We want our own cheap airbrush for people starting out with model paint, nail colour and cosmetic liquids. They'll hold it like a pen. One finger has to start the air and then, without letting go, bring in more or less colour over at least 5 mm of finger travel. The user also needs to be able to limit that travel, right down to nothing, so a line width can be repeated. Many jobs take only a few drops, but it should hold 5 ml with the colour covered. It's a 0.3 mm class tool, so keep the paint opening within 0.02 mm of that.

Our small compressor gives 12 L/min at 1.7 bar and can reach 3.5 bar. Its hose ends in an M6 x 0.5 stud, 3.5 mm long, with a 5 x 0.8 mm O-ring behind the thread. At 1.7 bar I'd like no more than 6 N to start the air and 4 N to bring in colour. It has to lie in our 160 x 30 x 55 mm tray and weigh under 75 g empty. A rough finger may push 25 N backwards or 50 N down, and the tool should survive 50 N knocks on its tail or paint container. Everything that touches colour should come apart for cleaning without tools. People thin with water, alcohol and acetone, and some with white spirit.

Plan on 200,000 a year. Price decides this market, so every piece has to earn its place, but it should look bright and have some of our pink on it. We have the usual small-metalware shop and suppliers: turning, milling, grinding, die casting, plastic moulding, pressing, brazing, springs, heat treatment, plating, anodising and catalogue seals.

# The design

**What the finger, hose and tray settle**

1. **Two motions on one trigger.** Pressing opens the air and drawing back opens the colour. A plain air button with a preset paint screw is cheaper, but the user couldn't vary the colour while spraying.

2. **Loads.** The air ways see 3.5 bar. The trigger sees 25 N rearward and 50 N down. The cup rim and handle tail each see a 50 N knock.

**Using the last drops**

3. **Cup on top.** A bottle underneath would need a dip tube. If that tube missed just 1 mm of liquid over a 21.4 mm floor, 0.36 ml would stay behind, about seven drops. It would also hang where the hose and middle finger go. A cup above the barrel drains by itself.

4. **Cup size.** The cup is 23 mm across with 0.8 mm walls. Upright, it holds about 6.5 ml to the rim and 5.4 ml below the lid's skirt. It leans 7° rearward. The lid has a 0.8 mm vent so that air can replace the liquid.

**Metering through a 0.3 mm hole**

5. **Needle and nozzle.** The needle's point grows from 0.04 to 0.6 mm over 4.7 mm, and closes a matching cone in the nozzle. At rest it stands 2.2 mm out of the nozzle, so the opening grows over almost all of the 2.3 mm stroke. After 1 mm it is π/4 × (0.30² − 0.18²) = 0.045 mm².

6. **Air ring.** The nozzle tip stands in a 1.05 mm orifice. Where the nozzle is 0.80 mm thick, the ring gap is 0.36 mm². At 1.7 bar that passes 0.36 mm² × 2.7 bar absolute × 11.8 × 0.8, or about 9 L/min.

7. **Separate brass nose.** The nozzle's and cap's threads must share an axis, because the ring gap is only 0.12 mm wide at its tightest. Both are turned on one small nose, which is pressed and bonded into the body. This avoids cutting them on a large casting.

**Getting finger travel to the needle**

8. **A rocker between trigger and needle guide.** A flat stem pushing the guide's flat face directly would touch it low down, beside its own pivot, while it leaned forward. The first 9° would move almost nothing. The rocker's rounded belly keeps contact 1.7 to 1.9 mm above the needle throughout.

9. **Force back.** The trigger swings 27.9°, so the pad moves 13.9 × 0.487 = 6.8 mm for 2.3 mm of needle. The needle spring gives 5.9 to 8.6 N (1.2 N/mm, compressed 4.9 to 7.2 mm). The finger feels about a third: 2 to 3 N, plus a third of the packing's drag.

10. **Rocker material.** With 25 N on the pad, the rocker's tip takes 25 × 13.9/7.2 = 48 N. It acts 3.7 mm from the belly's contact, where the needle's eye leaves two sides of 1.1 x 0.8 mm, and gives about 750 MPa. Soft stainless would bend, so it is hardened 420.

11. **Line stop.** A screw in the handle's tail stops the chuck nut. Its pitch is 0.5 mm, so 4.6 turns take the stroke from full to zero. An O-ring holds the setting.

**Hiding the air valve in the inlet**

12. **Valve inside the stub.** A separate valve casing would add a piece, a thread and a seal. Here the rod, spring and valve screw fit above the hose stud, which has 3.7 mm of depth for its 3.5 mm.

13. **Force down.** The open valve's spring gives 3.0 N (1.75 N/mm × 1.7 mm), and 1.7 bar on the 3 mm piston adds 1.2 N. The piston ring is squeezed only 11 % so that the 1.9 N closing force overcomes its drag.

14. **Air duct.** A 1.6 mm duct slopes from the valve to the nose, beneath the packing and trigger slot. It would break out of the 10 mm barrel about 19 mm back, so a 5 mm web carries it. The web also gives the middle finger a rest.

**One casting or a soldered barrel**

15. **Zinc body.** A brass barrel would need its boss, stub and web brazed on, which is 600,000 joints a year. Die casting forms all of them at once. The cup, lid and handle are aluminium, which is light and can be dyed pink.

**How the pieces are made**

- Body: zinc die casting with four slides; then drilled, tapped, slotted and plated with copper, nickel and chrome. The slanting ways need drill jigs.
- Trigger: zinc die casting, tumbled and chromed.
- Nose, nozzle cap, needle cap, stop screw: turned brass, chromed.
- Packing screw, guide, spring case, chuck nut, valve rod, valve screw: turned brass, left plain.
- Nozzle: turned nickel silver, with a jig-drilled orifice and finished seat; every orifice is gauged.
- Needle: stainless spring wire, with turned point, ground taper and polish.
- Needle packing: turned PTFE.
- Rocker: progressive die, then hardened and tumbled.
- Handle, cup, lid: turned aluminium, anodised.
- Springs: coiled stainless with closed ends.
- Bought O-rings: EPDM at cap, cup and lid; nitrile at piston, valve and stop. A second cap, cup and lid set in nitrile goes in the box, in a bag marked for white spirit.

**Order of assembly**

1. Press and bond the nose into the body, let it cure, and test the air way at 3.5 bar.
2. Fit packing and packing screw from the rear; set the drag on a test needle.
3. Fit nozzle, cap ring, nozzle cap and needle cap.
4. Load the greased valve rod with its rings, then its spring and valve screw, from below.
5. Drop in rocker and trigger.
6. Fit guide, needle spring and spring case.
7. Hold the guide slightly back, seat the needle and tighten the chuck nut, so that the spring bears on the seat.
8. Add handle and stop screw, then cup and lid with their rings. Spray a test line.

**Check against the brief**

- Tray: met, 145 x 24 x 50 mm in 160 x 30 x 55 mm.
- Mass: about 67 g by estimate, where it must stay under 75 g; to be weighed.
- 5 ml covered: met. Upright, 5.4 ml fits below the skirt; at the cup's 7° lean, 5 ml just reaches the skirt's edge, and the lid is hollow inside it.
- Finger travel: met, 6.8 mm, or about 6.5 mm with the trigger pressed, against at least 5 mm. It can be limited to zero.
- 0.3 ± 0.02 mm opening: met by sorting. Drilling may scatter by 0.03 mm, so a 0.28 mm pin must enter every orifice and a 0.32 mm pin must not. Nozzles that fail are scrapped; how many isn't known yet.
- 4 N back: 2 to 3 N worked out; packing drag to be tested.
- 6 N down: about 4.7 N worked out with a greased ring, and 5.8 N when the ring runs dry (3.0 + 1.2 + 1.6). A valve spring 0.4 mm longer would add 0.7 N and miss, at 6.5 N dry. The spring's 1.9 N still closes the valve against 1.6 N of dry drag. That spares only 0.2 N and 0.3 N, and both drag figures need testing, so try the spring with a dry ring, both for the push and for closing.
- Compressor: about 9 of 12 L/min at 1.7 bar; to be tested.
- 3.5 bar: to be tested on every body. The long duct passes close to the paint way and valve seat.
- Hose stud: met, with a 1.4 mm wall round the stub's thread.
- Finger loads: under 25 N back, the rocker holds at 750 MPa (hardened 420 yields at about 1300) and the trigger's waist, where the needle's window cuts into it, at about 110 MPa (23 × 1.9 / 0.40; zinc yields at about 210). For 50 N down, the waist's bending and the roller's pressure on the valve rod's 2 mm pin are still to be worked out; the whole train is to be tested.
- Knocks: 92 MPa in the cup's neck (50 × 23.4 / 12.7) and about 125 MPa in the handle's thread relief. A knock on the stop screw's knob, 9 mm further back, raises the latter by about a sixth. Such a blow gives about 80 MPa in the stub's 1.4 mm wall round its thread (50 × 83.8 / 52.4). A 0.8 mm wall would save 1 g but see about 159 MPa, which zinc should bear once but not repeatedly. The barrel beside the trigger slot sees about 83 MPa (50 × 80 / 48). All to be tested, the body with repeated blows on the knob.
- Cleaning without tools: cup, caps and needle, yes; **missed for the nozzle and the needle packing**, which need a small wrench and a long screwdriver. The bonded nose stays in the body and must be flushed in place, and the cup's thread stands in the paint. The nozzle should push in without a thread and be held by the hand-tightened cap, with notches that let the air past where the cap bears on its collar; its centring and its seal against the nose then need testing. Would the buyer accept flushing the packing and nose in place?
- Thinners: met for the rings, with a change of set; open for the paint way. EPDM suits water, alcohol and acetone, but white spirit swells it. The second set of three in nitrile, which bears white spirit but not acetone, comes with the tool and is fitted by hand. Part of the paint way stays bare zinc, because plating doesn't reach it. Water attacks zinc, so that part needs a lining or a coating that does reach it, then a soak in each thinner.
- Looks: met, with chrome and pink.
- Cheap: not costed. Drilling the duct, a single 1.6 mm bore 33 mm deep, is the operation to watch.

The model below still has the threaded nozzle. Release waits for the push-in one, for a protected paint way, for the finger-load sums, for the tests still open above and for the buyer's answer on flushing.

design.py (build123d, millimetres) builds the pieces and their assembly, and ends with product, the parts list, where each made piece names the folder of its shop programs. Its other words: bodies: what moves as one, the first standing still; joins: how the copies of a body hold; joints: a tree, each at 0 in the pose drawn; holds_by: the pair that keeps a setting, or hand, or load; stops: copies that meet at the end of a range; followers: pushed along until they touch; springs: their two ends; order: each copy with the way it comes from, and how far; show: about six seconds of the product at work; stands: false if it is held, hung or bolted down; comes_out: pulls right out; yearly: how many are made in a year; spec: the ratings, loads, sizes and flows of such a product; turn: leaves its place by turning.

FILE: design.py
"""Double-action, gravity-feed airbrush with a 0.3 mm nozzle."""
from collections import namedtuple
from math import cos, radians, sin, sqrt, tan

from build123d import *


Bore = namedtuple("Bore", "d depth point", defaults=[0])  # point: the drill's angle, 0 for a flat floor
Thread = namedtuple("Thread", "d pitch start end")
Groove = namedtuple("Groove", "d start end")
Knurl = namedtuple("Knurl", "d start end teeth")
Pocket = namedtuple("Pocket", "x length width floor")
Ring = namedtuple("Ring", "bore cord")
Spring = namedtuple("Spring", "wire outer coils free fitted")


# An outline lists corners (diameter, z) from front to rear; a third number is the radius of an arc that ends there.
def rise(d, z, edge=0.2):
    """The chamfered front end of a diameter."""
    return [(d - 2 * edge, z), (d, z + edge)]


def fall(d, z, edge=0.2):
    """The chamfered rear end of a diameter."""
    return [(d, z - edge), (d - 2 * edge, z)]


def band(d, start, end, edge=0.2):
    """A diameter that is chamfered at both ends."""
    return rise(d, start, edge) + fall(d, end, edge)


def tapped(thread):
    """An inside thread, plain at its major diameter."""
    return Bore(thread.d, thread.end)


def lead_in(bore, depth=0, ease=0.3):
    """The cone that eases an O-ring or a spigot into a bore, whose mouth lies at that depth."""
    return Bore(bore.d + ease, depth, 60)


FINE = 0.5  # pitch of the fine threads; those of the caps, cup, case and inlet are shorter than they are wide
LEAD = 0.35  # chamfer that starts a fine thread
SLIP = 0.06  # play of a turned piece in a reamed bore
KNURL_DEPTH = 0.25  # of the straight knurl on every grip
LINE_W = 0.4  # ring lines are as wide as the narrowest blade
STROKE = 2.3  # of the needle
LIFT = 0.6  # of the air valve

# Needle: its point is long enough to meter over the whole stroke
NEEDLE_D, NEEDLE_L, NEEDLE_TAPER = 1.2, 123, 20
TIP_D, POINT_D, POINT_L = 0.04, 0.6, 4.7
POINT_SLOPE = (POINT_D - TIP_D) / POINT_L
NEEDLE = [(TIP_D, 0), (POINT_D, POINT_L), (NEEDLE_D, NEEDLE_TAPER), (NEEDLE_D, NEEDLE_L)]

# Nozzle: its seat is a cone that matches the needle; behind the wrench flats a full collar seals on the nose, metal to metal
ORIFICE, SEAT_L, NOZZLE_SHOULDER, NOZZLE_L = 0.3, 0.4, 4.2, 7.1
NOZZLE_COLLAR_D, NOZZLE_COLLAR, NOZZLE_FLATS = 2.8, 3.7, 1.8
NOZZLE_THREAD = Thread(2, 0.25, NOZZLE_SHOULDER + 0.9, NOZZLE_L)
NOZZLE_RELIEF = Groove(1.7, NOZZLE_SHOULDER, NOZZLE_THREAD.start)
NOZZLE_FRONT = [(0.6, 0), (1.6, 2.2), (2.2, 2.5), (2.2, NOZZLE_COLLAR), (NOZZLE_COLLAR_D, NOZZLE_COLLAR)]
NOZZLE_REAR = [(NOZZLE_COLLAR_D, NOZZLE_SHOULDER), (NOZZLE_THREAD.d, NOZZLE_SHOULDER), *fall(NOZZLE_THREAD.d, NOZZLE_L, 0.15)]
NOZZLE_SEAT = [(ORIFICE, 0), (ORIFICE + POINT_SLOPE * SEAT_L, SEAT_L)]
NOZZLE_BORES = [Bore(1, 4.8, 118), Bore(0.7, 5.7, 118), Bore(0.5, NOZZLE_L - SEAT_L - 0.04, 118)]

# Nozzle cap and cup have the same joint: M6 x 0.5, with an O-ring in the thread's relief
JOINT_D, JOINT_RING, JOINT_ROOT, JOINT_GROOVE = 6, Ring(5, 0.8), 5.3, 1.1
JOINT_MOUTH = Bore(6.55, 1.3)

# Nose: its knurled spigot is pressed into the body; retaining compound seals the spigot against the air, and the tube against the liquid
SOCKET_D, TUBE_D, PRESS, BOND = 7, 2.6, 0.08, 0.04  # the bond: play that the compound fills
NOSE_BOSS, NOSE_SHOULDER = 1.9, 5.3
NOSE_SEAM = NOSE_SHOULDER + 10
SPIGOT_L, TUBE_L = 4.5, 7.7  # behind the seam
SPIGOT_END, NOSE_L = NOSE_SEAM + SPIGOT_L, NOSE_SEAM + TUBE_L
SPIGOT_KNURL = Knurl(SOCKET_D + PRESS, NOSE_SEAM + 0.3, NOSE_SEAM + 2.3, 36)
NOSE_THREAD = Thread(JOINT_D, FINE, NOSE_BOSS, NOSE_SHOULDER - JOINT_GROOVE)
NOSE_GROOVE = Groove(JOINT_ROOT, NOSE_THREAD.end, NOSE_SHOULDER)
NOSE_FRONT = [(NOZZLE_COLLAR_D, 0), (NOZZLE_COLLAR_D, NOSE_BOSS), *rise(JOINT_D, NOSE_BOSS, LEAD), (JOINT_D, NOSE_SHOULDER), *rise(7.8, NOSE_SHOULDER, 0.1)]
NOSE_REAR = [*fall(9.4, NOSE_SEAM, 0.1), (SPIGOT_KNURL.d, NOSE_SEAM), (SPIGOT_KNURL.d, SPIGOT_KNURL.end), (SOCKET_D - BOND, SPIGOT_KNURL.end + 0.2),
             *fall(SOCKET_D - BOND, SPIGOT_END, 0.1), (TUBE_D - BOND, SPIGOT_END), *fall(TUBE_D - BOND, NOSE_L, 0.1)]
NOSE_TAP = Thread(NOZZLE_THREAD.d, NOZZLE_THREAD.pitch, 0, 3.5)
NOSE_BORE, TUBE_BORE = Bore(NOSE_TAP.d - NOSE_TAP.pitch, NOSE_SEAM + 2, 118), Bore(1.6, NOSE_L)
AIR_FEED_R, AIR_FEED = 2.1, Bore(1.3, 12.8, 118)  # two wide air holes from the rear
AIR_HOLE_R, AIR_HOLE = 1.9, Bore(0.8, 5.4, 118)  # a short, fine one meets each, under the cap's thread
AIR_WAYS = [*[(Plane((x, 0, SPIGOT_END), z_dir=(0, 0, -1)), AIR_FEED) for x in (-AIR_FEED_R, AIR_FEED_R)],
            *[(Plane((x, 0, NOSE_BOSS)), AIR_HOLE) for x in (-AIR_HOLE_R, AIR_HOLE_R)]]

# Nozzle cap: the air leaves between its orifice and the nozzle's tip
CAP_SHOULDER, AIR_ORIFICE = 2.9, 1.05
CAP_L = CAP_SHOULDER + 6.4
CAP_THREAD = Thread(4, FINE, 0, CAP_SHOULDER - 1)
CAP_RELIEF = Groove(3.3, CAP_THREAD.end, CAP_SHOULDER)
CAP_KNURL, CAP_RIM_D = Knurl(8.5, CAP_L - 2.4, CAP_L - 0.7, 24), 7.7
CAP_FRONT = [*rise(CAP_THREAD.d, CAP_THREAD.start, LEAD), (CAP_THREAD.d, CAP_SHOULDER), *rise(6.4, CAP_SHOULDER, 0.1),
             (7.6, CAP_KNURL.start), *band(*CAP_KNURL[:3])]
CAP_REAR = [(CAP_RIM_D, CAP_KNURL.end), *fall(CAP_RIM_D, CAP_L, 0.1)]
CAP_TAP = Thread(JOINT_D, FINE, 0, 4.2)
CAP_CORE, CAP_THROAT = Bore(JOINT_D - FINE, 5.3, 118), Bore(2.4, CAP_L - 0.65, 118)

# Needle cap
GUARD_L = 5.6
GUARD_KNURL = Knurl(6.6, 3.8, GUARD_L, 18)
GUARD = [*rise(6, 0, 0.15), (5.4, GUARD_KNURL.start), *band(*GUARD_KNURL[:3])]
GUARD_TAP = Thread(CAP_THREAD.d, FINE, 0, GUARD_L)
GUARD_MOUTH = [(4.4, 0), (GUARD_TAP.d, 2.2)]

# Body: its origin is the middle of its front face
BODY_D, BODY_L, BODY_FRONT_D, BODY_LEAD = 10, 63.3, 9.6, 1.5
BOSS_X, BOSS_D, BOSS_H, CUP_LEAN = 6.1, 8.6, 9.9, 7
STUB_X, STUB_D, STUB_H = 39.2, 8.8, 14.5  # its wall round the inlet's thread bears knocks on the stop screw's knob
WEB_X, WEB_W, WEB_NOSE_R, WEB_DEPTH = 7.7, 5, 3.4, 8
WEB_SLOPE, WEB_STRAIGHT, WEB_R, WEB_SWEEP = 2, 13, 28, 29
BLEND = 0.5
FRONT_FACE = Plane.YZ
REAR_FACE = Plane((BODY_L, 0, 0), x_dir=(0, 1, 0), z_dir=(-1, 0, 0))
STUB_FACE = Plane((STUB_X, 0, -STUB_H))
CUP_AXIS = Location((BOSS_X, 0, 0), (0, CUP_LEAN, 0))
BOSS_FACE = Plane(CUP_AXIS * Location((0, 0, BOSS_H), (180, 0, 0)))
SOCKET, AIR_ROOM = Bore(SOCKET_D, SPIGOT_L + 0.2), Bore(SOCKET_D - 0.2, SPIGOT_L + 0.7)
TUBE_SEAT, TUBE_ROOM, PAINT_WAY = Bore(TUBE_D, TUBE_L + 0.2), Bore(TUBE_D - 0.2, TUBE_L + 0.7), Bore(2, 17)
BOSS_TAP, BOSS_CORE = Thread(JOINT_D, FINE, 0, 4.8), Bore(JOINT_D - FINE, 5.6)
CUP_WAY_X, CUP_WAY_SLANT, CUP_WAY = -1.35, 27, Bore(2.2, 10.6, 118)  # slants rearward to clear the nose
CUP_WAY_FACE = Plane(BOSS_FACE.location * Location((CUP_WAY_X, 0, 0), (0, CUP_WAY_SLANT, 0)))
REAR_TAP, REAR_CORE, REAR_BORE = Thread(8, FINE, 0, 14.2), Bore(8 - FINE, 15), Bore(5.4, 16.8)
PACKING_WAY, PACKING_CORE = Bore(4.1, 37.5), Bore(4 - FINE, 46, 118)
PACKING_TAP = Thread(4, FINE, PACKING_WAY.depth, 44)
# Inlet: it takes a compressor's or hose adapter's stud, M6 x 0.5 and up to 3.5 long, whose 5 x 0.8 O-ring seals in the cone
INLET_TAP, INLET_DEPTH, INLET_SEAT = Thread(JOINT_D, FINE, 0, 5.95), 3.7, Bore(6.8, 0, 60)
VALVE_ROOM, VALVE_BORE, VALVE_PILOT = Bore(INLET_TAP.d - FINE, 6.7), Bore(3, 10.8), Bore(2.8, 11.3)
VALVE_MOUTH = lead_in(VALVE_BORE, VALVE_ROOM.depth, 0.2)
SLOT_X, SLOT_END = 36.2, 47.6
SLOT_W, SLOT_R = 4.4, 1.1
PIVOT_Z, ROLLER_D, ROLLER_PLAY = -2.2, 2.2, 0.15  # of the trigger's foot
ROCKER_X = 41.15  # the wall that the rocker's foot bears on
SLOT = Pocket(SLOT_X, SLOT_END - SLOT_X, SLOT_W, -1.7)
GUIDE_WAY, ROCKER_POCKET = Pocket(ROCKER_X, SLOT_END - ROCKER_X, SLOT_W, -2.6), Pocket(ROCKER_X, 2.4, 4, -3.65)
ROLLER_POCKET = Pocket(STUB_X - (ROLLER_D + ROLLER_PLAY) / 2, ROLLER_D + ROLLER_PLAY, SLOT_W, PIVOT_Z - ROLLER_D / 2 - LIFT - 0.1)
DUCT_Z, DUCT_SLOPE, DUCT = -2.6, 6.7, Bore(1.6, 33.2, 118)  # one bore, which meets the valve's below the piston ring's travel
DUCT_FACE = Plane(Location((AIR_ROOM.depth, 0, DUCT_Z), (0, 90 + DUCT_SLOPE, 0)))

# Needle packing: a PTFE bush that its screw wedges into a cone, so that the screw sets the needle's drag and takes up wear
PACKING_D, PACKING_L = PACKING_CORE.d - 0.05, 2
PACKING = [(PAINT_WAY.d, 0), (PACKING_D, (PACKING_D - PAINT_WAY.d) / 2 / tan(radians(PACKING_CORE.point / 2))), (PACKING_D, PACKING_L)]
GLAND_L, GLAND_NOSE_D, GLAND_NOSE, GLAND_BORE, GLAND_SLOT_W, GLAND_SLOT_DEPTH = 6.5, 3.3, 1.8, 1.4, 1, 1
GLAND_THREAD = Thread(PACKING_TAP.d, PACKING_TAP.pitch, GLAND_NOSE, GLAND_L)
GLAND = [(GLAND_NOSE_D, 0), *band(GLAND_THREAD.d, GLAND_NOSE, GLAND_L, LEAD)]

# Trigger: its origin is the middle of its foot, a roller that lies across the slot in a pocket, on the valve rod
TRIGGER_SWING = 27.9
WAIST_W, WAIST_T, STEM_START = 3.5, 1.3, 1.9
TRIGGER_LEAN, STEM_D, STEM_R, STEM_H, NECK_D, NECK_H = 9, 3.4, 1.2, 9.5, 2.6, 11.5
PAD_D, PAD_RIM, PAD_H, PAD_WEDGE, PAD_CROWN_R = 10.4, 12.3, 13.9, 4, 30
RIB_ANGLE, RIB_DEPTH, RIBS = 1.8, 0.3, 10
STEM_W = SLOT_W - 0.2
WINDOW_W, WINDOW_Z, WINDOW_H, WINDOW_FLARE = 1.6, 2.6, 2.2, 20  # flared both ways, so that it swings clear of the needle

# Rocker: its origin is the end of its foot
ROCKER_T, ROCKER_W, ROCKER_R, ROCKER_SWING = 0.8, SLOT_W - 0.5, 1.2, 24.6
ROCKER_LEAN, LOWER_LEG, BELLY_BEND = 11, 5.2, 60
TIP_BEND, TIP_LEG = 54, 1.5
FOOT_X, FOOT_Z, FOOT_W, FOOT_H = ROCKER_X + ROCKER_T / 2, -3.5, 1.7, 2
EYE_W, EYE_BELOW, EYE_ABOVE, ROCKER_CORNER = 1.7, 2.5, 0.8, 0.4  # the eye runs through the belly and on into both legs
BEND_R = ROCKER_R + ROCKER_T / 2
FOOT = Vector(FOOT_X - STUB_X, FOOT_Z - PIVOT_Z)  # from the trigger's foot


def heading(lean):
    """Upward, leaning rearward by so many degrees."""
    return Vector(sin(radians(lean)), cos(radians(lean)))


BELLY_CENTRE = heading(ROCKER_LEAN) * LOWER_LEG - heading(ROCKER_LEAN + 90) * BEND_R
UPPER_LEAN = ROCKER_LEAN - BELLY_BEND
STEM_BACK = heading(90 - TRIGGER_LEAN)
KNEE = FOOT + BELLY_CENTRE + heading(UPPER_LEAN + 90) * 2 * BEND_R
UPPER_LEG = (STEM_D / 2 + ROCKER_R + ROCKER_T - KNEE.dot(STEM_BACK)) / heading(UPPER_LEAN).dot(STEM_BACK)  # reaches the stem

# Needle guide: its flats run in the trigger slot, and its slit tail is a collet
GUIDE_X = FOOT_X + BELLY_CENTRE.X + ROCKER_R + ROCKER_T
GUIDE_D, GUIDE_HEAD, GUIDE_FLATS, GUIDE_FLAT_L, GUIDE_SEAT, GUIDE_L = 5, 6, SLOT_W - 0.2, 4.2, 12.4, 35
SLIDE_D, COLLET_D, COLLET_CONE, CONE_ANGLE, SLIT_W, SLIT_L = 4.5, 2.3, 0.55, 20, 0.4, 7
GUIDE_THREAD = Thread(3, FINE, 28, 32.6)
GUIDE_FRONT = [*band(GUIDE_D, 0, GUIDE_HEAD, 0.1), (SLIDE_D - SLIP, GUIDE_HEAD), *fall(SLIDE_D - SLIP, GUIDE_SEAT, 0.1)]
GUIDE_REAR = [(GUIDE_THREAD.d, GUIDE_SEAT), *fall(GUIDE_THREAD.d, GUIDE_THREAD.end, LEAD), (COLLET_D, GUIDE_L - COLLET_CONE),
              (COLLET_D - 2 * COLLET_CONE * tan(radians(CONE_ANGLE)), GUIDE_L)]
GUIDE_BORE, COLLET_BORE = Bore(2, 23.5, 118), NEEDLE_D + 0.05  # the needle slides freely until the nut closes the jaws

# Chuck nut: its inner cone closes the collet on the needle
NUT_L, NUT_HOLE, NUT_NIP = 7, 2, 0.1  # the nip: how far it is drawn on once the cones meet
NUT_KNURL, NUT_TAP = Knurl(5.4, 0, 4, 20), Thread(GUIDE_THREAD.d, FINE, 0, 3.8)
NUT = [*rise(NUT_KNURL.d, 0), (NUT_KNURL.d, NUT_KNURL.end), (4, NUT_L)]
NUT_CORE = Bore(NUT_TAP.d - FINE, 4.6, 118)
NUT_CONE = [(NUT_CORE.d, NUT_CORE.depth), (NUT_HOLE, NUT_CORE.depth + (NUT_CORE.d - NUT_HOLE) / 2 / tan(radians(CONE_ANGLE)))]

# Spring case: it seats on a step in the body, and the floor of its mouth ends the guide's stroke
CASE_X, CASE_L, CASE_NOSE_D = BODY_L - REAR_CORE.depth, 21.2, 7.3
CASE_THREAD, CASE_KNURL = Thread(REAR_TAP.d, FINE, 1.2, 5.4), Knurl(5.6, 16.2, CASE_L, 22)
CASE_FRONT = [*rise(CASE_NOSE_D, 0, 0.1), (CASE_NOSE_D, CASE_THREAD.start), *rise(CASE_THREAD.d, CASE_THREAD.start, LEAD)]
CASE_REAR = [*fall(CASE_THREAD.d, CASE_THREAD.end, LEAD), (CASE_KNURL.d, CASE_THREAD.end), *fall(CASE_KNURL.d, CASE_L)]
CASE_MOUTH = Bore(GUIDE_D + 0.2, GUIDE_X + GUIDE_HEAD + STROKE - CASE_X)
CASE_SLIDE, CASE_ROOM, CASE_HOLE = Bore(SLIDE_D, 10), Bore(4.4, 19.2), 3.2

# Valve rod, from its top down: pin, piston, neck, ridge, ring seat, flange and tail; its spring stands inside it
ROD_PIN_D, ROD_PIN, ROD_D, ROD_PISTON, ROD_NECK_D, ROD_L = 2, 0.5, VALVE_BORE.d - SLIP, 1.95, 2.3, 5.8
ROD_FLANGE_D, ROD_FLATS, ROD_HOLLOW = 4.35, 3.6, Bore(1.6, 3.6)  # the flange runs in the valve screw, and the air passes its flats
PISTON_RING, VALVE_RING = Ring(1.5, 0.8), Ring(2.4, 0.8)  # the piston's ring is greased, and squeezed by only 11 % so that the spring overcomes it
ROD_TOP = PIVOT_Z - ROLLER_D / 2
ROD_SEAT = ROD_TOP + STUB_H - VALVE_ROOM.depth
PISTON_GROOVE, ROD_NECK = Groove(1.6, ROD_PIN + 0.25, ROD_PISTON - 0.25), Groove(ROD_NECK_D, ROD_PISTON, ROD_SEAT - 0.3)
VALVE_GROOVE = Groove(2.45, ROD_SEAT, ROD_SEAT + 0.85 * VALVE_RING.cord)
ROD_TAIL = Groove(ROD_NECK_D, VALVE_GROOVE.end + 0.35, ROD_L)
ROD = [*rise(ROD_PIN_D, 0, 0.1), (ROD_PIN_D, ROD_PIN), *rise(ROD_D, ROD_PIN, 0.1), (ROD_D, ROD_PISTON), (2.8, ROD_NECK.end), (2.8, VALVE_GROOVE.end),
       (ROD_FLANGE_D, VALVE_GROOVE.end), (ROD_FLANGE_D, ROD_L)]

# Valve screw: its plain nose spans the tap's run-out and is tightened against the valve's seat, and its two air holes also take a pin spanner
PLUG_L, PLUG_HOLE_D, PLUG_HOLE_R = VALVE_ROOM.depth - INLET_DEPTH, 1.1, 1.65
PLUG_RECESS, PLUG_THREAD = Bore(ROD_FLANGE_D + 0.15, ROD_L - ROD_SEAT + LIFT), Thread(INLET_TAP.d, FINE, 1.2, PLUG_L)
PLUG = [*rise(PLUG_THREAD.d - 2 * LEAD, 0, 0.1), *rise(PLUG_THREAD.d, PLUG_THREAD.start, LEAD), *fall(PLUG_THREAD.d, PLUG_L)]

# Handle
HANDLE_SHOULDER = 9.2
HANDLE_L = HANDLE_SHOULDER + 50.9
HANDLE_THREAD = Thread(REAR_TAP.d, FINE, 0, HANDLE_SHOULDER - 1.2)
HANDLE_RELIEF = Groove(7.3, HANDLE_THREAD.end, HANDLE_SHOULDER)
HANDLE_KNURL = Knurl(10.5, HANDLE_SHOULDER, HANDLE_SHOULDER + 3.1, 38)
HANDLE_FRONT = [*rise(HANDLE_THREAD.d, 0, LEAD), (HANDLE_THREAD.d, HANDLE_SHOULDER), *rise(HANDLE_KNURL.d, HANDLE_SHOULDER, 0.25)]
HANDLE_REAR = [*fall(HANDLE_KNURL.d, HANDLE_KNURL.end, 0.25), (9.6, HANDLE_KNURL.end), (7.6, HANDLE_L - 0.7), (6.2, HANDLE_L, 0.7)]
HANDLE_TAIL, HANDLE_STEP = Bore(5.4, 10.7), Bore(5.2, 11.2)
HANDLE_TAP = Thread(5, FINE, HANDLE_STEP.depth, 17.6)
HANDLE_ROOM = Bore(6, HANDLE_L - HANDLE_TAP.end, 118)

# Stop screw
STOP_L, STOP_NOSE_D, STOP_SHANK_D, KNOB_R = 41.3, 4.3, HANDLE_TAIL.d - 0.1, 1.6
STOP_THREAD = Thread(HANDLE_TAP.d, FINE, 15, 24.2)
STOP_RELIEF = Groove(STOP_NOSE_D, STOP_THREAD.end, STOP_THREAD.end + 0.8)
STOP_RING, STOP_GROOVE, STOP_BORE = Ring(3.5, 1), Groove(3.8, 26.6, 28), Bore(2, 24, 118)
KNOB_KNURL = Knurl(7.7, STOP_L - 5.2, STOP_L, 24)
KNOB_GROOVES = [Groove(KNOB_KNURL.d - 2 * KNURL_DEPTH, KNOB_KNURL.start + z, KNOB_KNURL.start + z + LINE_W) for z in (1.4, 2.8)]
STOP_FRONT = [*rise(STOP_NOSE_D, 0), (STOP_NOSE_D, STOP_THREAD.start), *rise(STOP_THREAD.d, STOP_THREAD.start, LEAD), (STOP_THREAD.d, STOP_RELIEF.end),
              *rise(STOP_SHANK_D, STOP_RELIEF.end, 0.15), (STOP_SHANK_D, KNOB_KNURL.start), *rise(KNOB_KNURL.d, KNOB_KNURL.start)]

STOP_REAR = [(KNOB_KNURL.d, STOP_L - KNOB_R), (KNOB_KNURL.d - 2 * KNOB_R, STOP_L, KNOB_R)]

# Cup, from its spigot up
CUP_D, CUP_WALL, CUP_SHOULDER, CUP_L, BOWL_Z, BOWL_R = 23, 0.8, 4, 26.3, 13.4, 12
CUP_FOOT_D = 8
CUP_BORE, CUP_FLOOR, CUP_OUTLET = CUP_D - 2 * CUP_WALL, CUP_SHOULDER + 1.4, 3.2
CUP_THREAD = Thread(JOINT_D, FINE, 0, CUP_SHOULDER - JOINT_GROOVE)
CUP_GROOVE = Groove(JOINT_ROOT, CUP_THREAD.end, CUP_SHOULDER)
CUP_LINES = [Groove(CUP_D - 0.3, z, z + LINE_W) for z in (18.5, 22)]
CUP = [*rise(JOINT_D, 0, LEAD), (JOINT_D, CUP_SHOULDER), (CUP_FOOT_D, CUP_SHOULDER), (CUP_D, BOWL_Z, BOWL_R), (CUP_D, CUP_L)]

CUP_INSIDE = [(CUP_FOOT_D, CUP_FLOOR), (CUP_BORE, BOWL_Z, BOWL_R - CUP_WALL), (CUP_BORE, CUP_L - 1.1), (CUP_BORE + 0.5, CUP_L)]  # its mouth leads the lid's ring in

# Lid, from its skirt up: the skirt's O-ring seals it and holds it in the cup
LID_SKIRT_D, LID_SKIRT, LID_RECESS, VENT_D = CUP_BORE - 0.15, 3, Bore(18, 3.6), 0.8
LID_RING, LID_GROOVE = Ring(19.5, 0.8), Groove(19.98, 0.6, 1.7)  # squeezed by only 10 %, so that fingers lift it
LID_KNURL, LID_CROWN, LID_TOP_D, DOME_R = Knurl(24, LID_SKIRT, LID_SKIRT + 1.5, 70), 1.7, 2, 42
LID_L = LID_KNURL.end + LID_CROWN
LID_FRONT = [*rise(LID_SKIRT_D, 0), (LID_SKIRT_D, LID_SKIRT), *rise(LID_KNURL.d, LID_SKIRT, 0.15)]
LID_REAR = [*fall(LID_KNURL.d, LID_KNURL.end, 0.15), (LID_TOP_D, LID_L, DOME_R)]

# Where each piece begins along the needle's axis, or down the valve's
NOSE_X = -NOSE_SEAM
NOZZLE_X = NOSE_X - NOZZLE_SHOULDER
CAP_X = NOSE_X + NOSE_SHOULDER - CAP_L
GUARD_X = CAP_X + CAP_SHOULDER - GUARD_L
NEEDLE_X = NOZZLE_X - (ORIFICE - TIP_D) / POINT_SLOPE
PACKING_X = BODY_L - PACKING_CORE.depth - (PACKING_CORE.d - PAINT_WAY.d) / 2 / tan(radians(PACKING_CORE.point / 2))
NUT_X = GUIDE_X + GUIDE_L - COLLET_CONE - NUT_NIP - NUT_CORE.depth - (NUT_CORE.d - COLLET_D) / 2 / tan(radians(CONE_ANGLE))
HANDLE_X = BODY_L - HANDLE_SHOULDER
STOP_X = NUT_X + NUT_L + STROKE
PLUG_FLOOR = ROD_TOP - ROD_L - LIFT
NEEDLE_SPRING = Spring(0.5, 4.2, 9, 17, CASE_X + CASE_ROOM.depth - GUIDE_X - GUIDE_SEAT)
VALVE_SPRING = Spring(0.25, 1.5, 10, 5.3, ROD_HOLLOW.depth + LIFT)


def turned(outline):
    """The solid that an outline sweeps about Z."""
    corners = [(0, outline[0][1]), *outline, (0, outline[-1][1])]
    with BuildPart() as solid:
        with BuildSketch(Plane.XZ):
            with BuildLine():
                for a, b in zip(corners, corners[1:] + corners[:1]):
                    ends = (a[0] / 2, a[1]), (b[0] / 2, b[1])
                    if len(b) == 3:
                        RadiusArc(*ends, -b[2])
                    elif ends[0] != ends[1]:
                        Line(*ends)
            make_face()
        revolve(axis=Axis.Z)
    return solid.part


def rear(length):
    """The rear face of a turned piece, looking in."""
    return Plane((0, 0, length), z_dir=(0, 0, -1))


def drill(face, *bores):
    """Sinks holes on one axis into the piece being built."""
    for d, depth, point in bores:
        tip = [(0, depth + d / 2 / tan(radians(point / 2)))] if point else []
        add(face * turned([(d, -0.2), (d, depth), *tip]), mode=Mode.SUBTRACT)


def groove(*grooves):
    """Cuts grooves round the piece being built."""
    for d, start, end in grooves:
        with BuildSketch(Plane.XZ) as section:
            with Locations((d / 2, start)):
                Rectangle(CUP_D, end - start, align=Align.MIN)
        revolve(section.sketch, Axis.Z, mode=Mode.SUBTRACT)


def knurl(d, start, end, teeth):
    """Flutes a grip of the piece being built."""
    with BuildSketch(Plane.XY.offset(start)) as flutes:
        with PolarLocations(d / 2, teeth):
            RegularPolygon(KNURL_DEPTH, 4)
    extrude(flutes.sketch, end - start, mode=Mode.SUBTRACT)


def flats(face, across, depth):
    """Mills two flats on an end of the piece being built."""
    with BuildSketch(face) as sides:
        with GridLocations(0, across + BODY_D, 1, 2):
            Rectangle(BODY_D, BODY_D)
    extrude(sides.sketch, depth, mode=Mode.SUBTRACT)


def make_body_blank():
    """Barrel, cup boss, inlet stub and web, as the die shapes their outside."""
    with BuildPart() as web:
        with BuildSketch(Plane.XZ):
            with BuildLine():
                front = Line((WEB_X, 0), (WEB_X, WEB_NOSE_R - WEB_DEPTH))
                nose = JernArc(front @ 1, front % 1, WEB_NOSE_R, 90 - WEB_SLOPE)
                straight = PolarLine(nose @ 1, WEB_STRAIGHT, -WEB_SLOPE)
                sweep_down = JernArc(straight @ 1, straight % 1, WEB_R, -WEB_SWEEP)
                Polyline(sweep_down @ 1, ((sweep_down @ 1).X, 0), front @ 0)
            make_face()
        extrude(amount=WEB_W / 2, both=True)
        fillet([e for e in web.edges().filter_by(Axis.Y, reverse=True) if e.center().Z < 0 and e.center().X < STUB_X - STUB_D / 2], WEB_W / 2 - 0.2)
    barrel = FRONT_FACE * turned([*rise(BODY_FRONT_D, 0, 0.15), (BODY_D, BODY_LEAD), *fall(BODY_D, BODY_L, 0.15)])
    boss = BOSS_FACE * turned([*rise(BOSS_D, 0, 0.4), (BOSS_D, BOSS_H)])
    stub = STUB_FACE * turned([*rise(STUB_D, 0, 0.1), (STUB_D, STUB_H)])
    parts = [barrel, boss, stub, web.part]
    with BuildPart() as blank:
        add(parts)
        fillet(new_edges(*parts, combined=blank.part), BLEND)
    return blank.part


def make_body():
    with BuildPart() as body:
        add(make_body_blank())
        drill(FRONT_FACE, SOCKET, AIR_ROOM, TUBE_SEAT, TUBE_ROOM, PAINT_WAY, lead_in(SOCKET))
        drill(REAR_FACE, tapped(REAR_TAP), REAR_CORE, REAR_BORE, PACKING_WAY, tapped(PACKING_TAP), PACKING_CORE)
        drill(BOSS_FACE, JOINT_MOUTH, tapped(BOSS_TAP), BOSS_CORE, lead_in(JOINT_MOUTH))
        drill(CUP_WAY_FACE, CUP_WAY)
        drill(STUB_FACE, tapped(INLET_TAP), VALVE_ROOM, VALVE_PILOT, VALVE_BORE, VALVE_MOUTH, INLET_SEAT)
        drill(DUCT_FACE, DUCT)
        for x, length, width, floor in (SLOT, GUIDE_WAY, ROCKER_POCKET, ROLLER_POCKET):
            with BuildSketch(Plane((x + length / 2, 0, floor))):
                RectangleRounded(length, width, SLOT_R)
            extrude(amount=BODY_D, mode=Mode.SUBTRACT)
    return body.part


def make_nose():
    with BuildPart() as nose:
        add(turned(NOSE_FRONT + NOSE_REAR))
        groove(NOSE_GROOVE)
        knurl(*SPIGOT_KNURL)
        drill(Plane.XY, tapped(NOSE_TAP), NOSE_BORE, TUBE_BORE)
        for face, bore in AIR_WAYS:
            drill(face, bore)
    return nose.part


def make_nozzle():
    with BuildPart() as nozzle:
        add(turned(NOZZLE_FRONT + NOZZLE_REAR))
        groove(NOZZLE_RELIEF)
        drill(rear(NOZZLE_L), *NOZZLE_BORES)
        add(turned(NOZZLE_SEAT), mode=Mode.SUBTRACT)
        flats(Plane.XY, NOZZLE_FLATS, NOZZLE_COLLAR)
    return nozzle.part


def make_nozzle_cap():
    with BuildPart() as cap:
        add(turned(CAP_FRONT + CAP_REAR))
        groove(CAP_RELIEF)
        drill(rear(CAP_L), JOINT_MOUTH, tapped(CAP_TAP), CAP_CORE, CAP_THROAT, Bore(AIR_ORIFICE, CAP_L), lead_in(JOINT_MOUTH))
        knurl(*CAP_KNURL)
    return cap.part


def make_needle_cap():
    with BuildPart() as guard:
        add(turned(GUARD))
        drill(Plane.XY, tapped(GUARD_TAP))
        add(turned(GUARD_MOUTH), mode=Mode.SUBTRACT)
        knurl(*GUARD_KNURL)
    return guard.part


def make_needle():
    with BuildPart() as needle:
        add(turned(NEEDLE))
    return needle.part


def make_needle_packing():
    with BuildPart() as packing:
        add(turned(PACKING))
        drill(Plane.XY, Bore(NEEDLE_D, PACKING_L))
    return packing.part


def make_packing_screw():
    with BuildPart() as screw:
        add(turned(GLAND))
        drill(Plane.XY, Bore(GLAND_BORE, GLAND_L))
        with Locations((0, 0, GLAND_L)):
            Box(GLAND_THREAD.d, GLAND_SLOT_W, 2 * GLAND_SLOT_DEPTH, mode=Mode.SUBTRACT)
    return screw.part


def make_pad_crown():
    """All that lies under the arched, ribbed top of the trigger's pad."""
    with BuildPart() as crown:
        with BuildSketch(Plane.XZ):
            with Locations(Vector(0, PAD_H) - heading(-PAD_WEDGE) * PAD_CROWN_R):
                Circle(PAD_CROWN_R)
                with PolarLocations(PAD_CROWN_R, RIBS, 90 + PAD_WEDGE - RIB_ANGLE * (RIBS - 1) / 2, RIB_ANGLE * RIBS):
                    RegularPolygon(RIB_DEPTH, 4, mode=Mode.SUBTRACT)
        extrude(amount=PAD_D, both=True)
    return crown.part


def make_trigger():
    with BuildPart() as trigger:
        with BuildSketch(Plane.XY.offset(STEM_START)):
            RectangleRounded(STEM_D, STEM_W, STEM_R)
        extrude(amount=STEM_H - STEM_START)
        fillet(trigger.edges().group_by(Axis.Z)[-1], 0.3)
        with BuildSketch():
            SlotOverall(WAIST_W, WAIST_T, rotation=90)
        extrude(amount=STEM_START)
        with BuildSketch():
            SlotOverall(STEM_W, ROLLER_D, rotation=90)
            split(bisect_by=Plane.YZ)
        revolve(axis=Axis.Y)
        add(turned([(NECK_D, STEM_H), (NECK_D, NECK_H), (PAD_D - 1.2, PAD_RIM - 0.6), (PAD_D, PAD_RIM, 0.6), (PAD_D, PAD_H + 1)]))
        add(make_pad_crown(), mode=Mode.INTERSECT)
        for flare in (-WINDOW_FLARE, WINDOW_FLARE):
            with BuildSketch(Plane(Location((0, 0, WINDOW_Z), (0, 90 + flare, 0)))):
                SlotOverall(WINDOW_H, WINDOW_W)
            extrude(amount=STEM_D, both=True, mode=Mode.SUBTRACT)
    return trigger.part


def rocker_leg(lean):
    """The middle plane of a leg, from where it leaves the belly."""
    return Plane(Location((BELLY_CENTRE.X, 0, BELLY_CENTRE.Y), (0, 90 + lean, 0))).offset(BEND_R)


def make_rocker():
    with BuildPart() as rocker:
        with BuildSketch(Plane.XZ):
            with BuildLine():
                lower = PolarLine((0, 0), LOWER_LEG, 90 - ROCKER_LEAN)
                belly = JernArc(lower @ 1, lower % 1, BEND_R, BELLY_BEND)
                upper = PolarLine(belly @ 1, UPPER_LEG, 90 - UPPER_LEAN)
                bend = JernArc(upper @ 1, upper % 1, BEND_R, -TIP_BEND)
                PolarLine(bend @ 1, TIP_LEG, 90 - UPPER_LEAN - TIP_BEND)
            trace(line_width=ROCKER_T)
        extrude(amount=ROCKER_W / 2, both=True)
        with BuildSketch(rocker_leg(ROCKER_LEAN)):
            RectangleRounded(2 * EYE_BELOW, EYE_W, ROCKER_CORNER)
            with Locations((LOWER_LEG, 0)), GridLocations(0, ROCKER_W + FOOT_W, 1, 2):
                RectangleRounded(2 * FOOT_H, ROCKER_W, ROCKER_CORNER)
        with BuildSketch(rocker_leg(UPPER_LEAN)):
            RectangleRounded(2 * EYE_ABOVE, EYE_W, ROCKER_CORNER)
        extrude(amount=ROCKER_T, both=True, mode=Mode.SUBTRACT)
    return rocker.part


def make_needle_guide():
    with BuildPart() as guide:
        add(turned(GUIDE_FRONT + GUIDE_REAR))
        drill(Plane.XY, GUIDE_BORE, Bore(COLLET_BORE, GUIDE_L))
        flats(Plane.XY, GUIDE_FLATS, GUIDE_FLAT_L)
        with Locations((0, 0, GUIDE_L)):
            Box(GUIDE_D, SLIT_W, 2 * SLIT_L, mode=Mode.SUBTRACT)
    return guide.part


def make_chuck_nut():
    with BuildPart() as nut:
        add(turned(NUT))
        drill(Plane.XY, tapped(NUT_TAP), NUT_CORE, Bore(NUT_HOLE, NUT_L))
        add(turned(NUT_CONE), mode=Mode.SUBTRACT)
        knurl(*NUT_KNURL)
    return nut.part


def make_spring_case():
    with BuildPart() as case:
        add(turned(CASE_FRONT + CASE_REAR))
        drill(Plane.XY, CASE_MOUTH, CASE_SLIDE, CASE_ROOM, Bore(CASE_HOLE, CASE_L))
        knurl(*CASE_KNURL)
    return case.part

def make_valve_rod():
    with BuildPart() as rod:
        add(turned(ROD))
        groove(PISTON_GROOVE, ROD_NECK, VALVE_GROOVE, ROD_TAIL)
        drill(rear(ROD_L), ROD_HOLLOW)
        flats(rear(ROD_L), ROD_FLATS, ROD_L - ROD_SEAT)
    return rod.part

def make_valve_screw():
    with BuildPart() as screw:
        add(turned(PLUG))
        drill(Plane.XY, PLUG_RECESS)
        with PolarLocations(PLUG_HOLE_R, 2):
            Hole(PLUG_HOLE_D / 2)
    return screw.part


def make_handle():
    with BuildPart() as handle:
        add(turned(HANDLE_FRONT + HANDLE_REAR))
        groove(HANDLE_RELIEF)
        drill(Plane.XY, HANDLE_ROOM)
        drill(rear(HANDLE_L), HANDLE_TAIL, HANDLE_STEP, tapped(HANDLE_TAP), lead_in(HANDLE_TAIL))
        knurl(*HANDLE_KNURL)
    return handle.part


def make_stop_screw():
    with BuildPart() as screw:
        add(turned(STOP_FRONT + STOP_REAR))
        groove(STOP_RELIEF, STOP_GROOVE, *KNOB_GROOVES)
        drill(Plane.XY, STOP_BORE)
        knurl(*KNOB_KNURL)
    return screw.part


def make_cup():
    with BuildPart() as cup:
        add(turned(CUP))
        groove(CUP_GROOVE, *CUP_LINES)
        add(turned(CUP_INSIDE), mode=Mode.SUBTRACT)
        drill(Plane.XY, Bore(CUP_OUTLET, BOWL_Z))
    return cup.part


def make_lid():
    with BuildPart() as lid:
        add(turned(LID_FRONT + LID_REAR))
        groove(LID_GROOVE)
        drill(Plane.XY, LID_RECESS, Bore(VENT_D, LID_L))
        knurl(*LID_KNURL)
    return lid.part


def make_needle_spring():
    return coil(NEEDLE_SPRING)


def make_valve_spring():
    return coil(VALVE_SPRING)


def coil(spring):
    with BuildPart() as tube:
        with BuildSketch():
            Circle(spring.outer / 2)
            Circle(spring.outer / 2 - spring.wire, mode=Mode.SUBTRACT)
        extrude(amount=spring.fitted)
    return tube.part


def make_o_ring(ring):
    with BuildPart() as o_ring:
        Torus((ring.bore + ring.cord) / 2, ring.cord / 2)
    return o_ring.part


def middle(gap):
    return (gap.start + gap.end) / 2


def at(x, z=0):
    """A point of the product, from the front face of the body."""
    return [x, 0, STUB_H + z]


def along(x):
    """On the needle's axis, looking rearward."""
    return Location(at(x), (0, 90, 0))


def down(z):
    """On the valve's axis, looking down."""
    return Location(at(STUB_X, z), (180, 0, 0))


def on_cup(z):
    """On the cup's axis, from the end of its spigot."""
    return Location(at(0)) * CUP_AXIS * Location((0, 0, BOSS_H - CUP_SHOULDER + z))


if __name__ == "__main__":
    assembly = Compound(children=[
        Location(at(0)) * make_body(),  # Body-1
        along(NOSE_X) * make_nose(),  # Nose-1
        along(NOZZLE_X) * make_nozzle(),  # Nozzle-1
        along(NOSE_X + middle(NOSE_GROOVE)) * make_o_ring(JOINT_RING),  # Cap O-ring-1
        along(CAP_X) * make_nozzle_cap(),  # Nozzle cap-1
        along(GUARD_X) * make_needle_cap(),  # Needle cap-1
        along(NEEDLE_X) * make_needle(),  # Needle-1
        along(PACKING_X) * make_needle_packing(),  # Needle packing-1
        along(PACKING_X + PACKING_L) * make_packing_screw(),  # Packing screw-1
        Location(at(STUB_X, PIVOT_Z), (0, -TRIGGER_LEAN, 0)) * make_trigger(),  # Trigger-1
        Location(at(FOOT_X, FOOT_Z)) * make_rocker(),  # Rocker-1
        along(GUIDE_X) * make_needle_guide(),  # Needle guide-1
        along(GUIDE_X + GUIDE_SEAT) * make_needle_spring(),  # Needle spring-1
        along(CASE_X) * make_spring_case(),  # Spring case-1
        along(NUT_X) * make_chuck_nut(),  # Chuck nut-1
        down(ROD_TOP) * make_valve_rod(),  # Valve rod-1
        down(ROD_TOP - middle(PISTON_GROOVE)) * make_o_ring(PISTON_RING),  # Piston O-ring-1
        down(ROD_TOP - middle(VALVE_GROOVE)) * make_o_ring(VALVE_RING),  # Valve O-ring-1
        down(PLUG_FLOOR + VALVE_SPRING.fitted) * make_valve_spring(),  # Valve spring-1
        down(PLUG_FLOOR + PLUG_RECESS.depth) * make_valve_screw(),  # Valve screw-1
        along(HANDLE_X) * make_handle(),  # Handle-1
        along(STOP_X) * make_stop_screw(),  # Stop screw-1
        along(STOP_X + middle(STOP_GROOVE)) * make_o_ring(STOP_RING),  # Stop O-ring-1
        on_cup(0) * make_cup(),  # Cup-1
        on_cup(middle(CUP_GROOVE)) * make_o_ring(JOINT_RING),  # Cup O-ring-1
        on_cup(CUP_L - LID_SKIRT) * make_lid(),  # Lid-1
        on_cup(CUP_L - LID_SKIRT + middle(LID_GROOVE)) * make_o_ring(LID_RING),  # Lid O-ring-1
    ])

PINK, BRASS, ALUMINIUM = "#e05cb4 anodised aluminium", "brass C360", "aluminium 6061-T6"
FORE, AFT, UP, DOWN = [-1, 0, 0], [1, 0, 0], [0, 0, 1], [0, 0, -1]
CUP_UP = [sin(radians(CUP_LEAN)), 0, cos(radians(CUP_LEAN))]
CUP_DOWN = [-v for v in CUP_UP]
STEM_UP = [-sin(radians(TRIGGER_LEAN)), 0, cos(radians(TRIGGER_LEAN))]
CUP_TOP, PAD_TOP = list(on_cup(CUP_L).position), at(STUB_X + PAD_H * STEM_UP[0], PIVOT_Z + PAD_H * STEM_UP[2])
STOP_IN, STOP_OUT = -360 * STROKE / FINE, 360 * KNOB_KNURL.start / FINE


def planned(thread, male, face=Plane.XY):
    ends = [list(face.from_local_coords((0, 0, z))) for z in (thread.start, thread.end)]
    return {"male": male, "d": thread.d, "pitch": thread.pitch, "from": ends[0], "to": ends[1]}


def made(name, material, finish, *threads):
    return {name: {"folder": name.lower().replace(" ", "_"), "material": material, "finish": finish, "threads": list(threads)}}


def o_ring(name, ring, compound):
    return {name: {"bought": f"ORING {ring.bore}x{ring.cord}", "material": f"rubber {compound}"}}


def put(copy, way, travel):
    return {"put": [copy], "from": way, "travel": travel}


product = {
    "name": "Gravity-feed airbrush",
    "yearly": 200000,
    "pieces": {
        **made("Body", "zinc", "chrome", planned(REAR_TAP, False, REAR_FACE), planned(PACKING_TAP, False, REAR_FACE),
               planned(BOSS_TAP, False, BOSS_FACE), planned(INLET_TAP, False, STUB_FACE)),
        **made("Nose", BRASS, "chrome", planned(NOSE_THREAD, True), planned(NOSE_TAP, False)),
        **made("Nozzle", "nickel silver", "nickel silver", planned(NOZZLE_THREAD, True)),
        **made("Nozzle cap", BRASS, "chrome", planned(CAP_THREAD, True), planned(CAP_TAP, False, rear(CAP_L))),
        **made("Needle cap", BRASS, "chrome", planned(GUARD_TAP, False)),
        **made("Needle", "stainless spring steel 301", "stainless steel"),
        **made("Needle packing", "PTFE", "white plastic"),
        **made("Packing screw", BRASS, "brass", planned(GLAND_THREAD, True)),
        **made("Trigger", "zinc", "chrome"),
        **made("Rocker", "stainless steel 420", "stainless steel"),
        **made("Needle guide", BRASS, "brass", planned(GUIDE_THREAD, True)),
        **made("Needle spring", "stainless steel 304", "stainless steel"),
        **made("Spring case", BRASS, "brass", planned(CASE_THREAD, True)),
        **made("Chuck nut", BRASS, "brass", planned(NUT_TAP, False)),
        **made("Valve rod", BRASS, "brass"),
        **made("Valve spring", "stainless steel 304", "stainless steel"),
        **made("Valve screw", BRASS, "brass", planned(PLUG_THREAD, True)),
        **made("Handle", ALUMINIUM, PINK, planned(HANDLE_THREAD, True), planned(HANDLE_TAP, False, rear(HANDLE_L))),
        **made("Stop screw", BRASS, "chrome", planned(STOP_THREAD, True)),
        **made("Cup", ALUMINIUM, PINK, planned(CUP_THREAD, True)),
        **made("Lid", ALUMINIUM, PINK),
        **o_ring("Lid O-ring", LID_RING, "EPDM"),
        **o_ring("Cap O-ring", JOINT_RING, "EPDM"),
        **o_ring("Cup O-ring", JOINT_RING, "EPDM"),
        **o_ring("Piston O-ring", PISTON_RING, "NBR"),
        **o_ring("Valve O-ring", VALVE_RING, "NBR"),
        **o_ring("Stop O-ring", STOP_RING, "NBR"),
    },
    "bodies": {
        "body": ["Body-1"],
        "trigger": ["Trigger-1"],
        "rocker": ["Rocker-1"],
        "needle": ["Needle guide-1", "Needle-1", "Chuck nut-1"],
        "valve": ["Valve rod-1", "Piston O-ring-1", "Valve O-ring-1"],
        "stop": ["Stop screw-1", "Stop O-ring-1"],
        "lid": ["Lid-1", "Lid O-ring-1"],
    },
    "joins": [
        ["Nose-1", "Body-1", "press"],
        ["Nose-1", "Body-1", "glue"],  # anaerobic retaining compound, which bears thinners once cured
        ["Needle guide-1", "Needle-1", "clamp"],  # a collet that the chuck nut's cone closes, with no screw across its slit
    ],
    "joints": [  # caps, cup, handle and chuck nut also unscrew by hand, and the needle then pulls out; here they stay tight
        {"name": "air", "type": "slide", "on": "body", "moves": "valve", "at": at(STUB_X, ROD_TOP), "axis": DOWN, "range": [0, LIFT]},
        # pressed down, the trigger ends the needle's stroke a degree sooner
        {"name": "trigger", "type": "turn-slide", "on": "body", "moves": "trigger", "at": at(STUB_X, PIVOT_Z), "axis": DOWN, "about": [0, 1, 0],
         "range": {"slide": [0, LIFT], "turn": [0, TRIGGER_SWING]}},
        # the rocker has no pin: its foot stands in a pocket and rocks against the front wall
        {"name": "rocker", "type": "hinge", "on": "body", "moves": "rocker", "at": at(FOOT_X, FOOT_Z), "axis": [0, 1, 0], "range": [0, ROCKER_SWING]},
        {"name": "needle", "type": "slide", "on": "body", "moves": "needle", "at": at(GUIDE_X), "axis": AFT, "range": [0, STROKE]},
        # the stop screw leaves its thread after 13 turns, and is pulled straight out from there
        {"name": "stop", "type": "screw", "on": "body", "moves": "stop", "at": at(STOP_X), "axis": AFT, "pitch": FINE, "range": [STOP_IN, STOP_OUT],
         "comes_out": True, "holds_by": ["Stop O-ring-1", "Handle-1"]},
        {"name": "lid", "type": "slide", "on": "body", "moves": "lid", "at": CUP_TOP, "axis": CUP_UP, "range": [0, 12],
         "comes_out": True, "holds_by": ["Lid O-ring-1", "Cup-1"]},
    ],
    "followers": [
        {"joint": "air", "between": ["Valve rod-1", "Trigger-1"], "toward": -1},
        {"joint": "rocker", "between": ["Rocker-1", "Trigger-1"], "toward": -1},
        {"joint": "needle", "between": ["Needle guide-1", "Rocker-1"], "toward": -1},
    ],
    "stops": [
        {"joint": "needle", "at": 0, "between": ["Needle-1", "Nozzle-1"]},  # it is clamped with the guide a little back, so the spring bears on the seat
        {"joint": "needle", "at": STROKE, "between": ["Needle guide-1", "Spring case-1"]},
        {"joint": "needle", "at": STROKE, "between": ["Chuck nut-1", "Stop screw-1"]},
        {"joint": "air", "at": 0, "between": ["Valve O-ring-1", "Body-1"]},
        {"joint": "air", "at": LIFT, "between": ["Valve rod-1", "Valve screw-1"]},
        {"joint": "stop", "at": STOP_IN, "between": ["Stop screw-1", "Chuck nut-1"]},
        {"joint": "lid", "at": 0, "between": ["Lid-1", "Cup-1"]},
    ],
    "springs": [
        {"copy": "Needle spring-1", "from": ["needle", at(GUIDE_X + GUIDE_SEAT)], "to": ["body", at(CASE_X + CASE_ROOM.depth)]},
        {"copy": "Valve spring-1", "from": ["valve", at(STUB_X, PLUG_FLOOR + VALVE_SPRING.fitted)], "to": ["body", at(STUB_X, PLUG_FLOOR)]},
    ],
    "order": [
        {"put": ["Body-1"]},
        put("Nose-1", FORE, 12),
        put("Needle packing-1", AFT, 50),
        put("Packing screw-1", AFT, 50),
        put("Nozzle-1", FORE, 8),
        put("Cap O-ring-1", FORE, 14),
        put("Nozzle cap-1", FORE, 14),
        put("Needle cap-1", FORE, 8),
        {"group": "valve", "steps": [{"put": ["Valve rod-1"]}, put("Valve O-ring-1", UP, 8), put("Piston O-ring-1", UP, 5)]},
        put("@valve", DOWN, 14),
        put("Valve spring-1", DOWN, 10),
        put("Valve screw-1", DOWN, 8),
        put("Rocker-1", UP, 14),
        put("Trigger-1", STEM_UP, 16),
        put("Needle guide-1", AFT, 26),
        put("Needle spring-1", AFT, 28),
        put("Spring case-1", AFT, 32),
        put("Needle-1", AFT, 104),
        put("Chuck nut-1", AFT, 36),
        put("Handle-1", AFT, 50),
        {"group": "stop", "steps": [{"put": ["Stop screw-1"]}, put("Stop O-ring-1", FORE, 30)]},
        put("@stop", AFT, 36),
        {"group": "cup", "steps": [{"put": ["Cup-1"]}, put("Cup O-ring-1", CUP_DOWN, 8)]},
        put("@cup", CUP_UP, 12),
        {"group": "lid", "steps": [{"put": ["Lid-1"]}, put("Lid O-ring-1", CUP_DOWN, 5)]},
        put("@lid", CUP_UP, 10),
    ],
    "show": [
        {"move": {"lid": 12}, "seconds": 0.7},
        {"move": {"lid": 0}, "seconds": 0.7},
        {"move": {"trigger.slide": LIFT}, "seconds": 0.6},
        {"move": {"trigger.turn": TRIGGER_SWING - 1.2}, "seconds": 1.2},
        {"move": {"trigger.turn": 0}, "seconds": 0.8},
        {"move": {"trigger.slide": 0}, "seconds": 0.4},
        {"move": {"stop": -720}, "seconds": 1},
        {"move": {"stop": 0}, "seconds": 0.8},
    ],
    "stands": False,
    "spec": {
        "size": [145, 25, 48],
        "grams": 67,
        "mates": [["Body-1", "M6x0.5"]],
        "work": [{"drive": "trigger.turn", "by": "finger", "out": "needle", "travel": STROKE}],
        "loads": [  # the highest air pressure, a finger's full force, and knocks
            {"in": "Body-1", "bar": 3.5},
            {"on": "Trigger-1", "newtons": 25, "way": AFT, "at": PAD_TOP},
            {"on": "Trigger-1", "newtons": 50, "way": DOWN, "at": PAD_TOP},
            {"on": "Cup-1", "newtons": 50, "way": [0, 1, 0], "at": CUP_TOP},
            {"on": "Handle-1", "newtons": 50, "way": DOWN, "at": at(HANDLE_X + HANDLE_L)},
        ],
        "flows": [
            {"of": "air", "bar": 3.5, "in": at(STUB_X, 1 - STUB_H), "out": at(CAP_X + 1, AIR_ORIFICE * 0.8),
             "open": {"trigger.slide": LIFT}, "shut": {"trigger.slide": 0}},
            {"of": "paint", "bar": 0, "in": list(on_cup(BOWL_Z).position), "out": at(NOZZLE_X - 0.1, ORIFICE / 2 + 0.05),
             "open": {"trigger.turn": TRIGGER_SWING}, "shut": {"trigger.turn": 0}},
        ],
    },
}
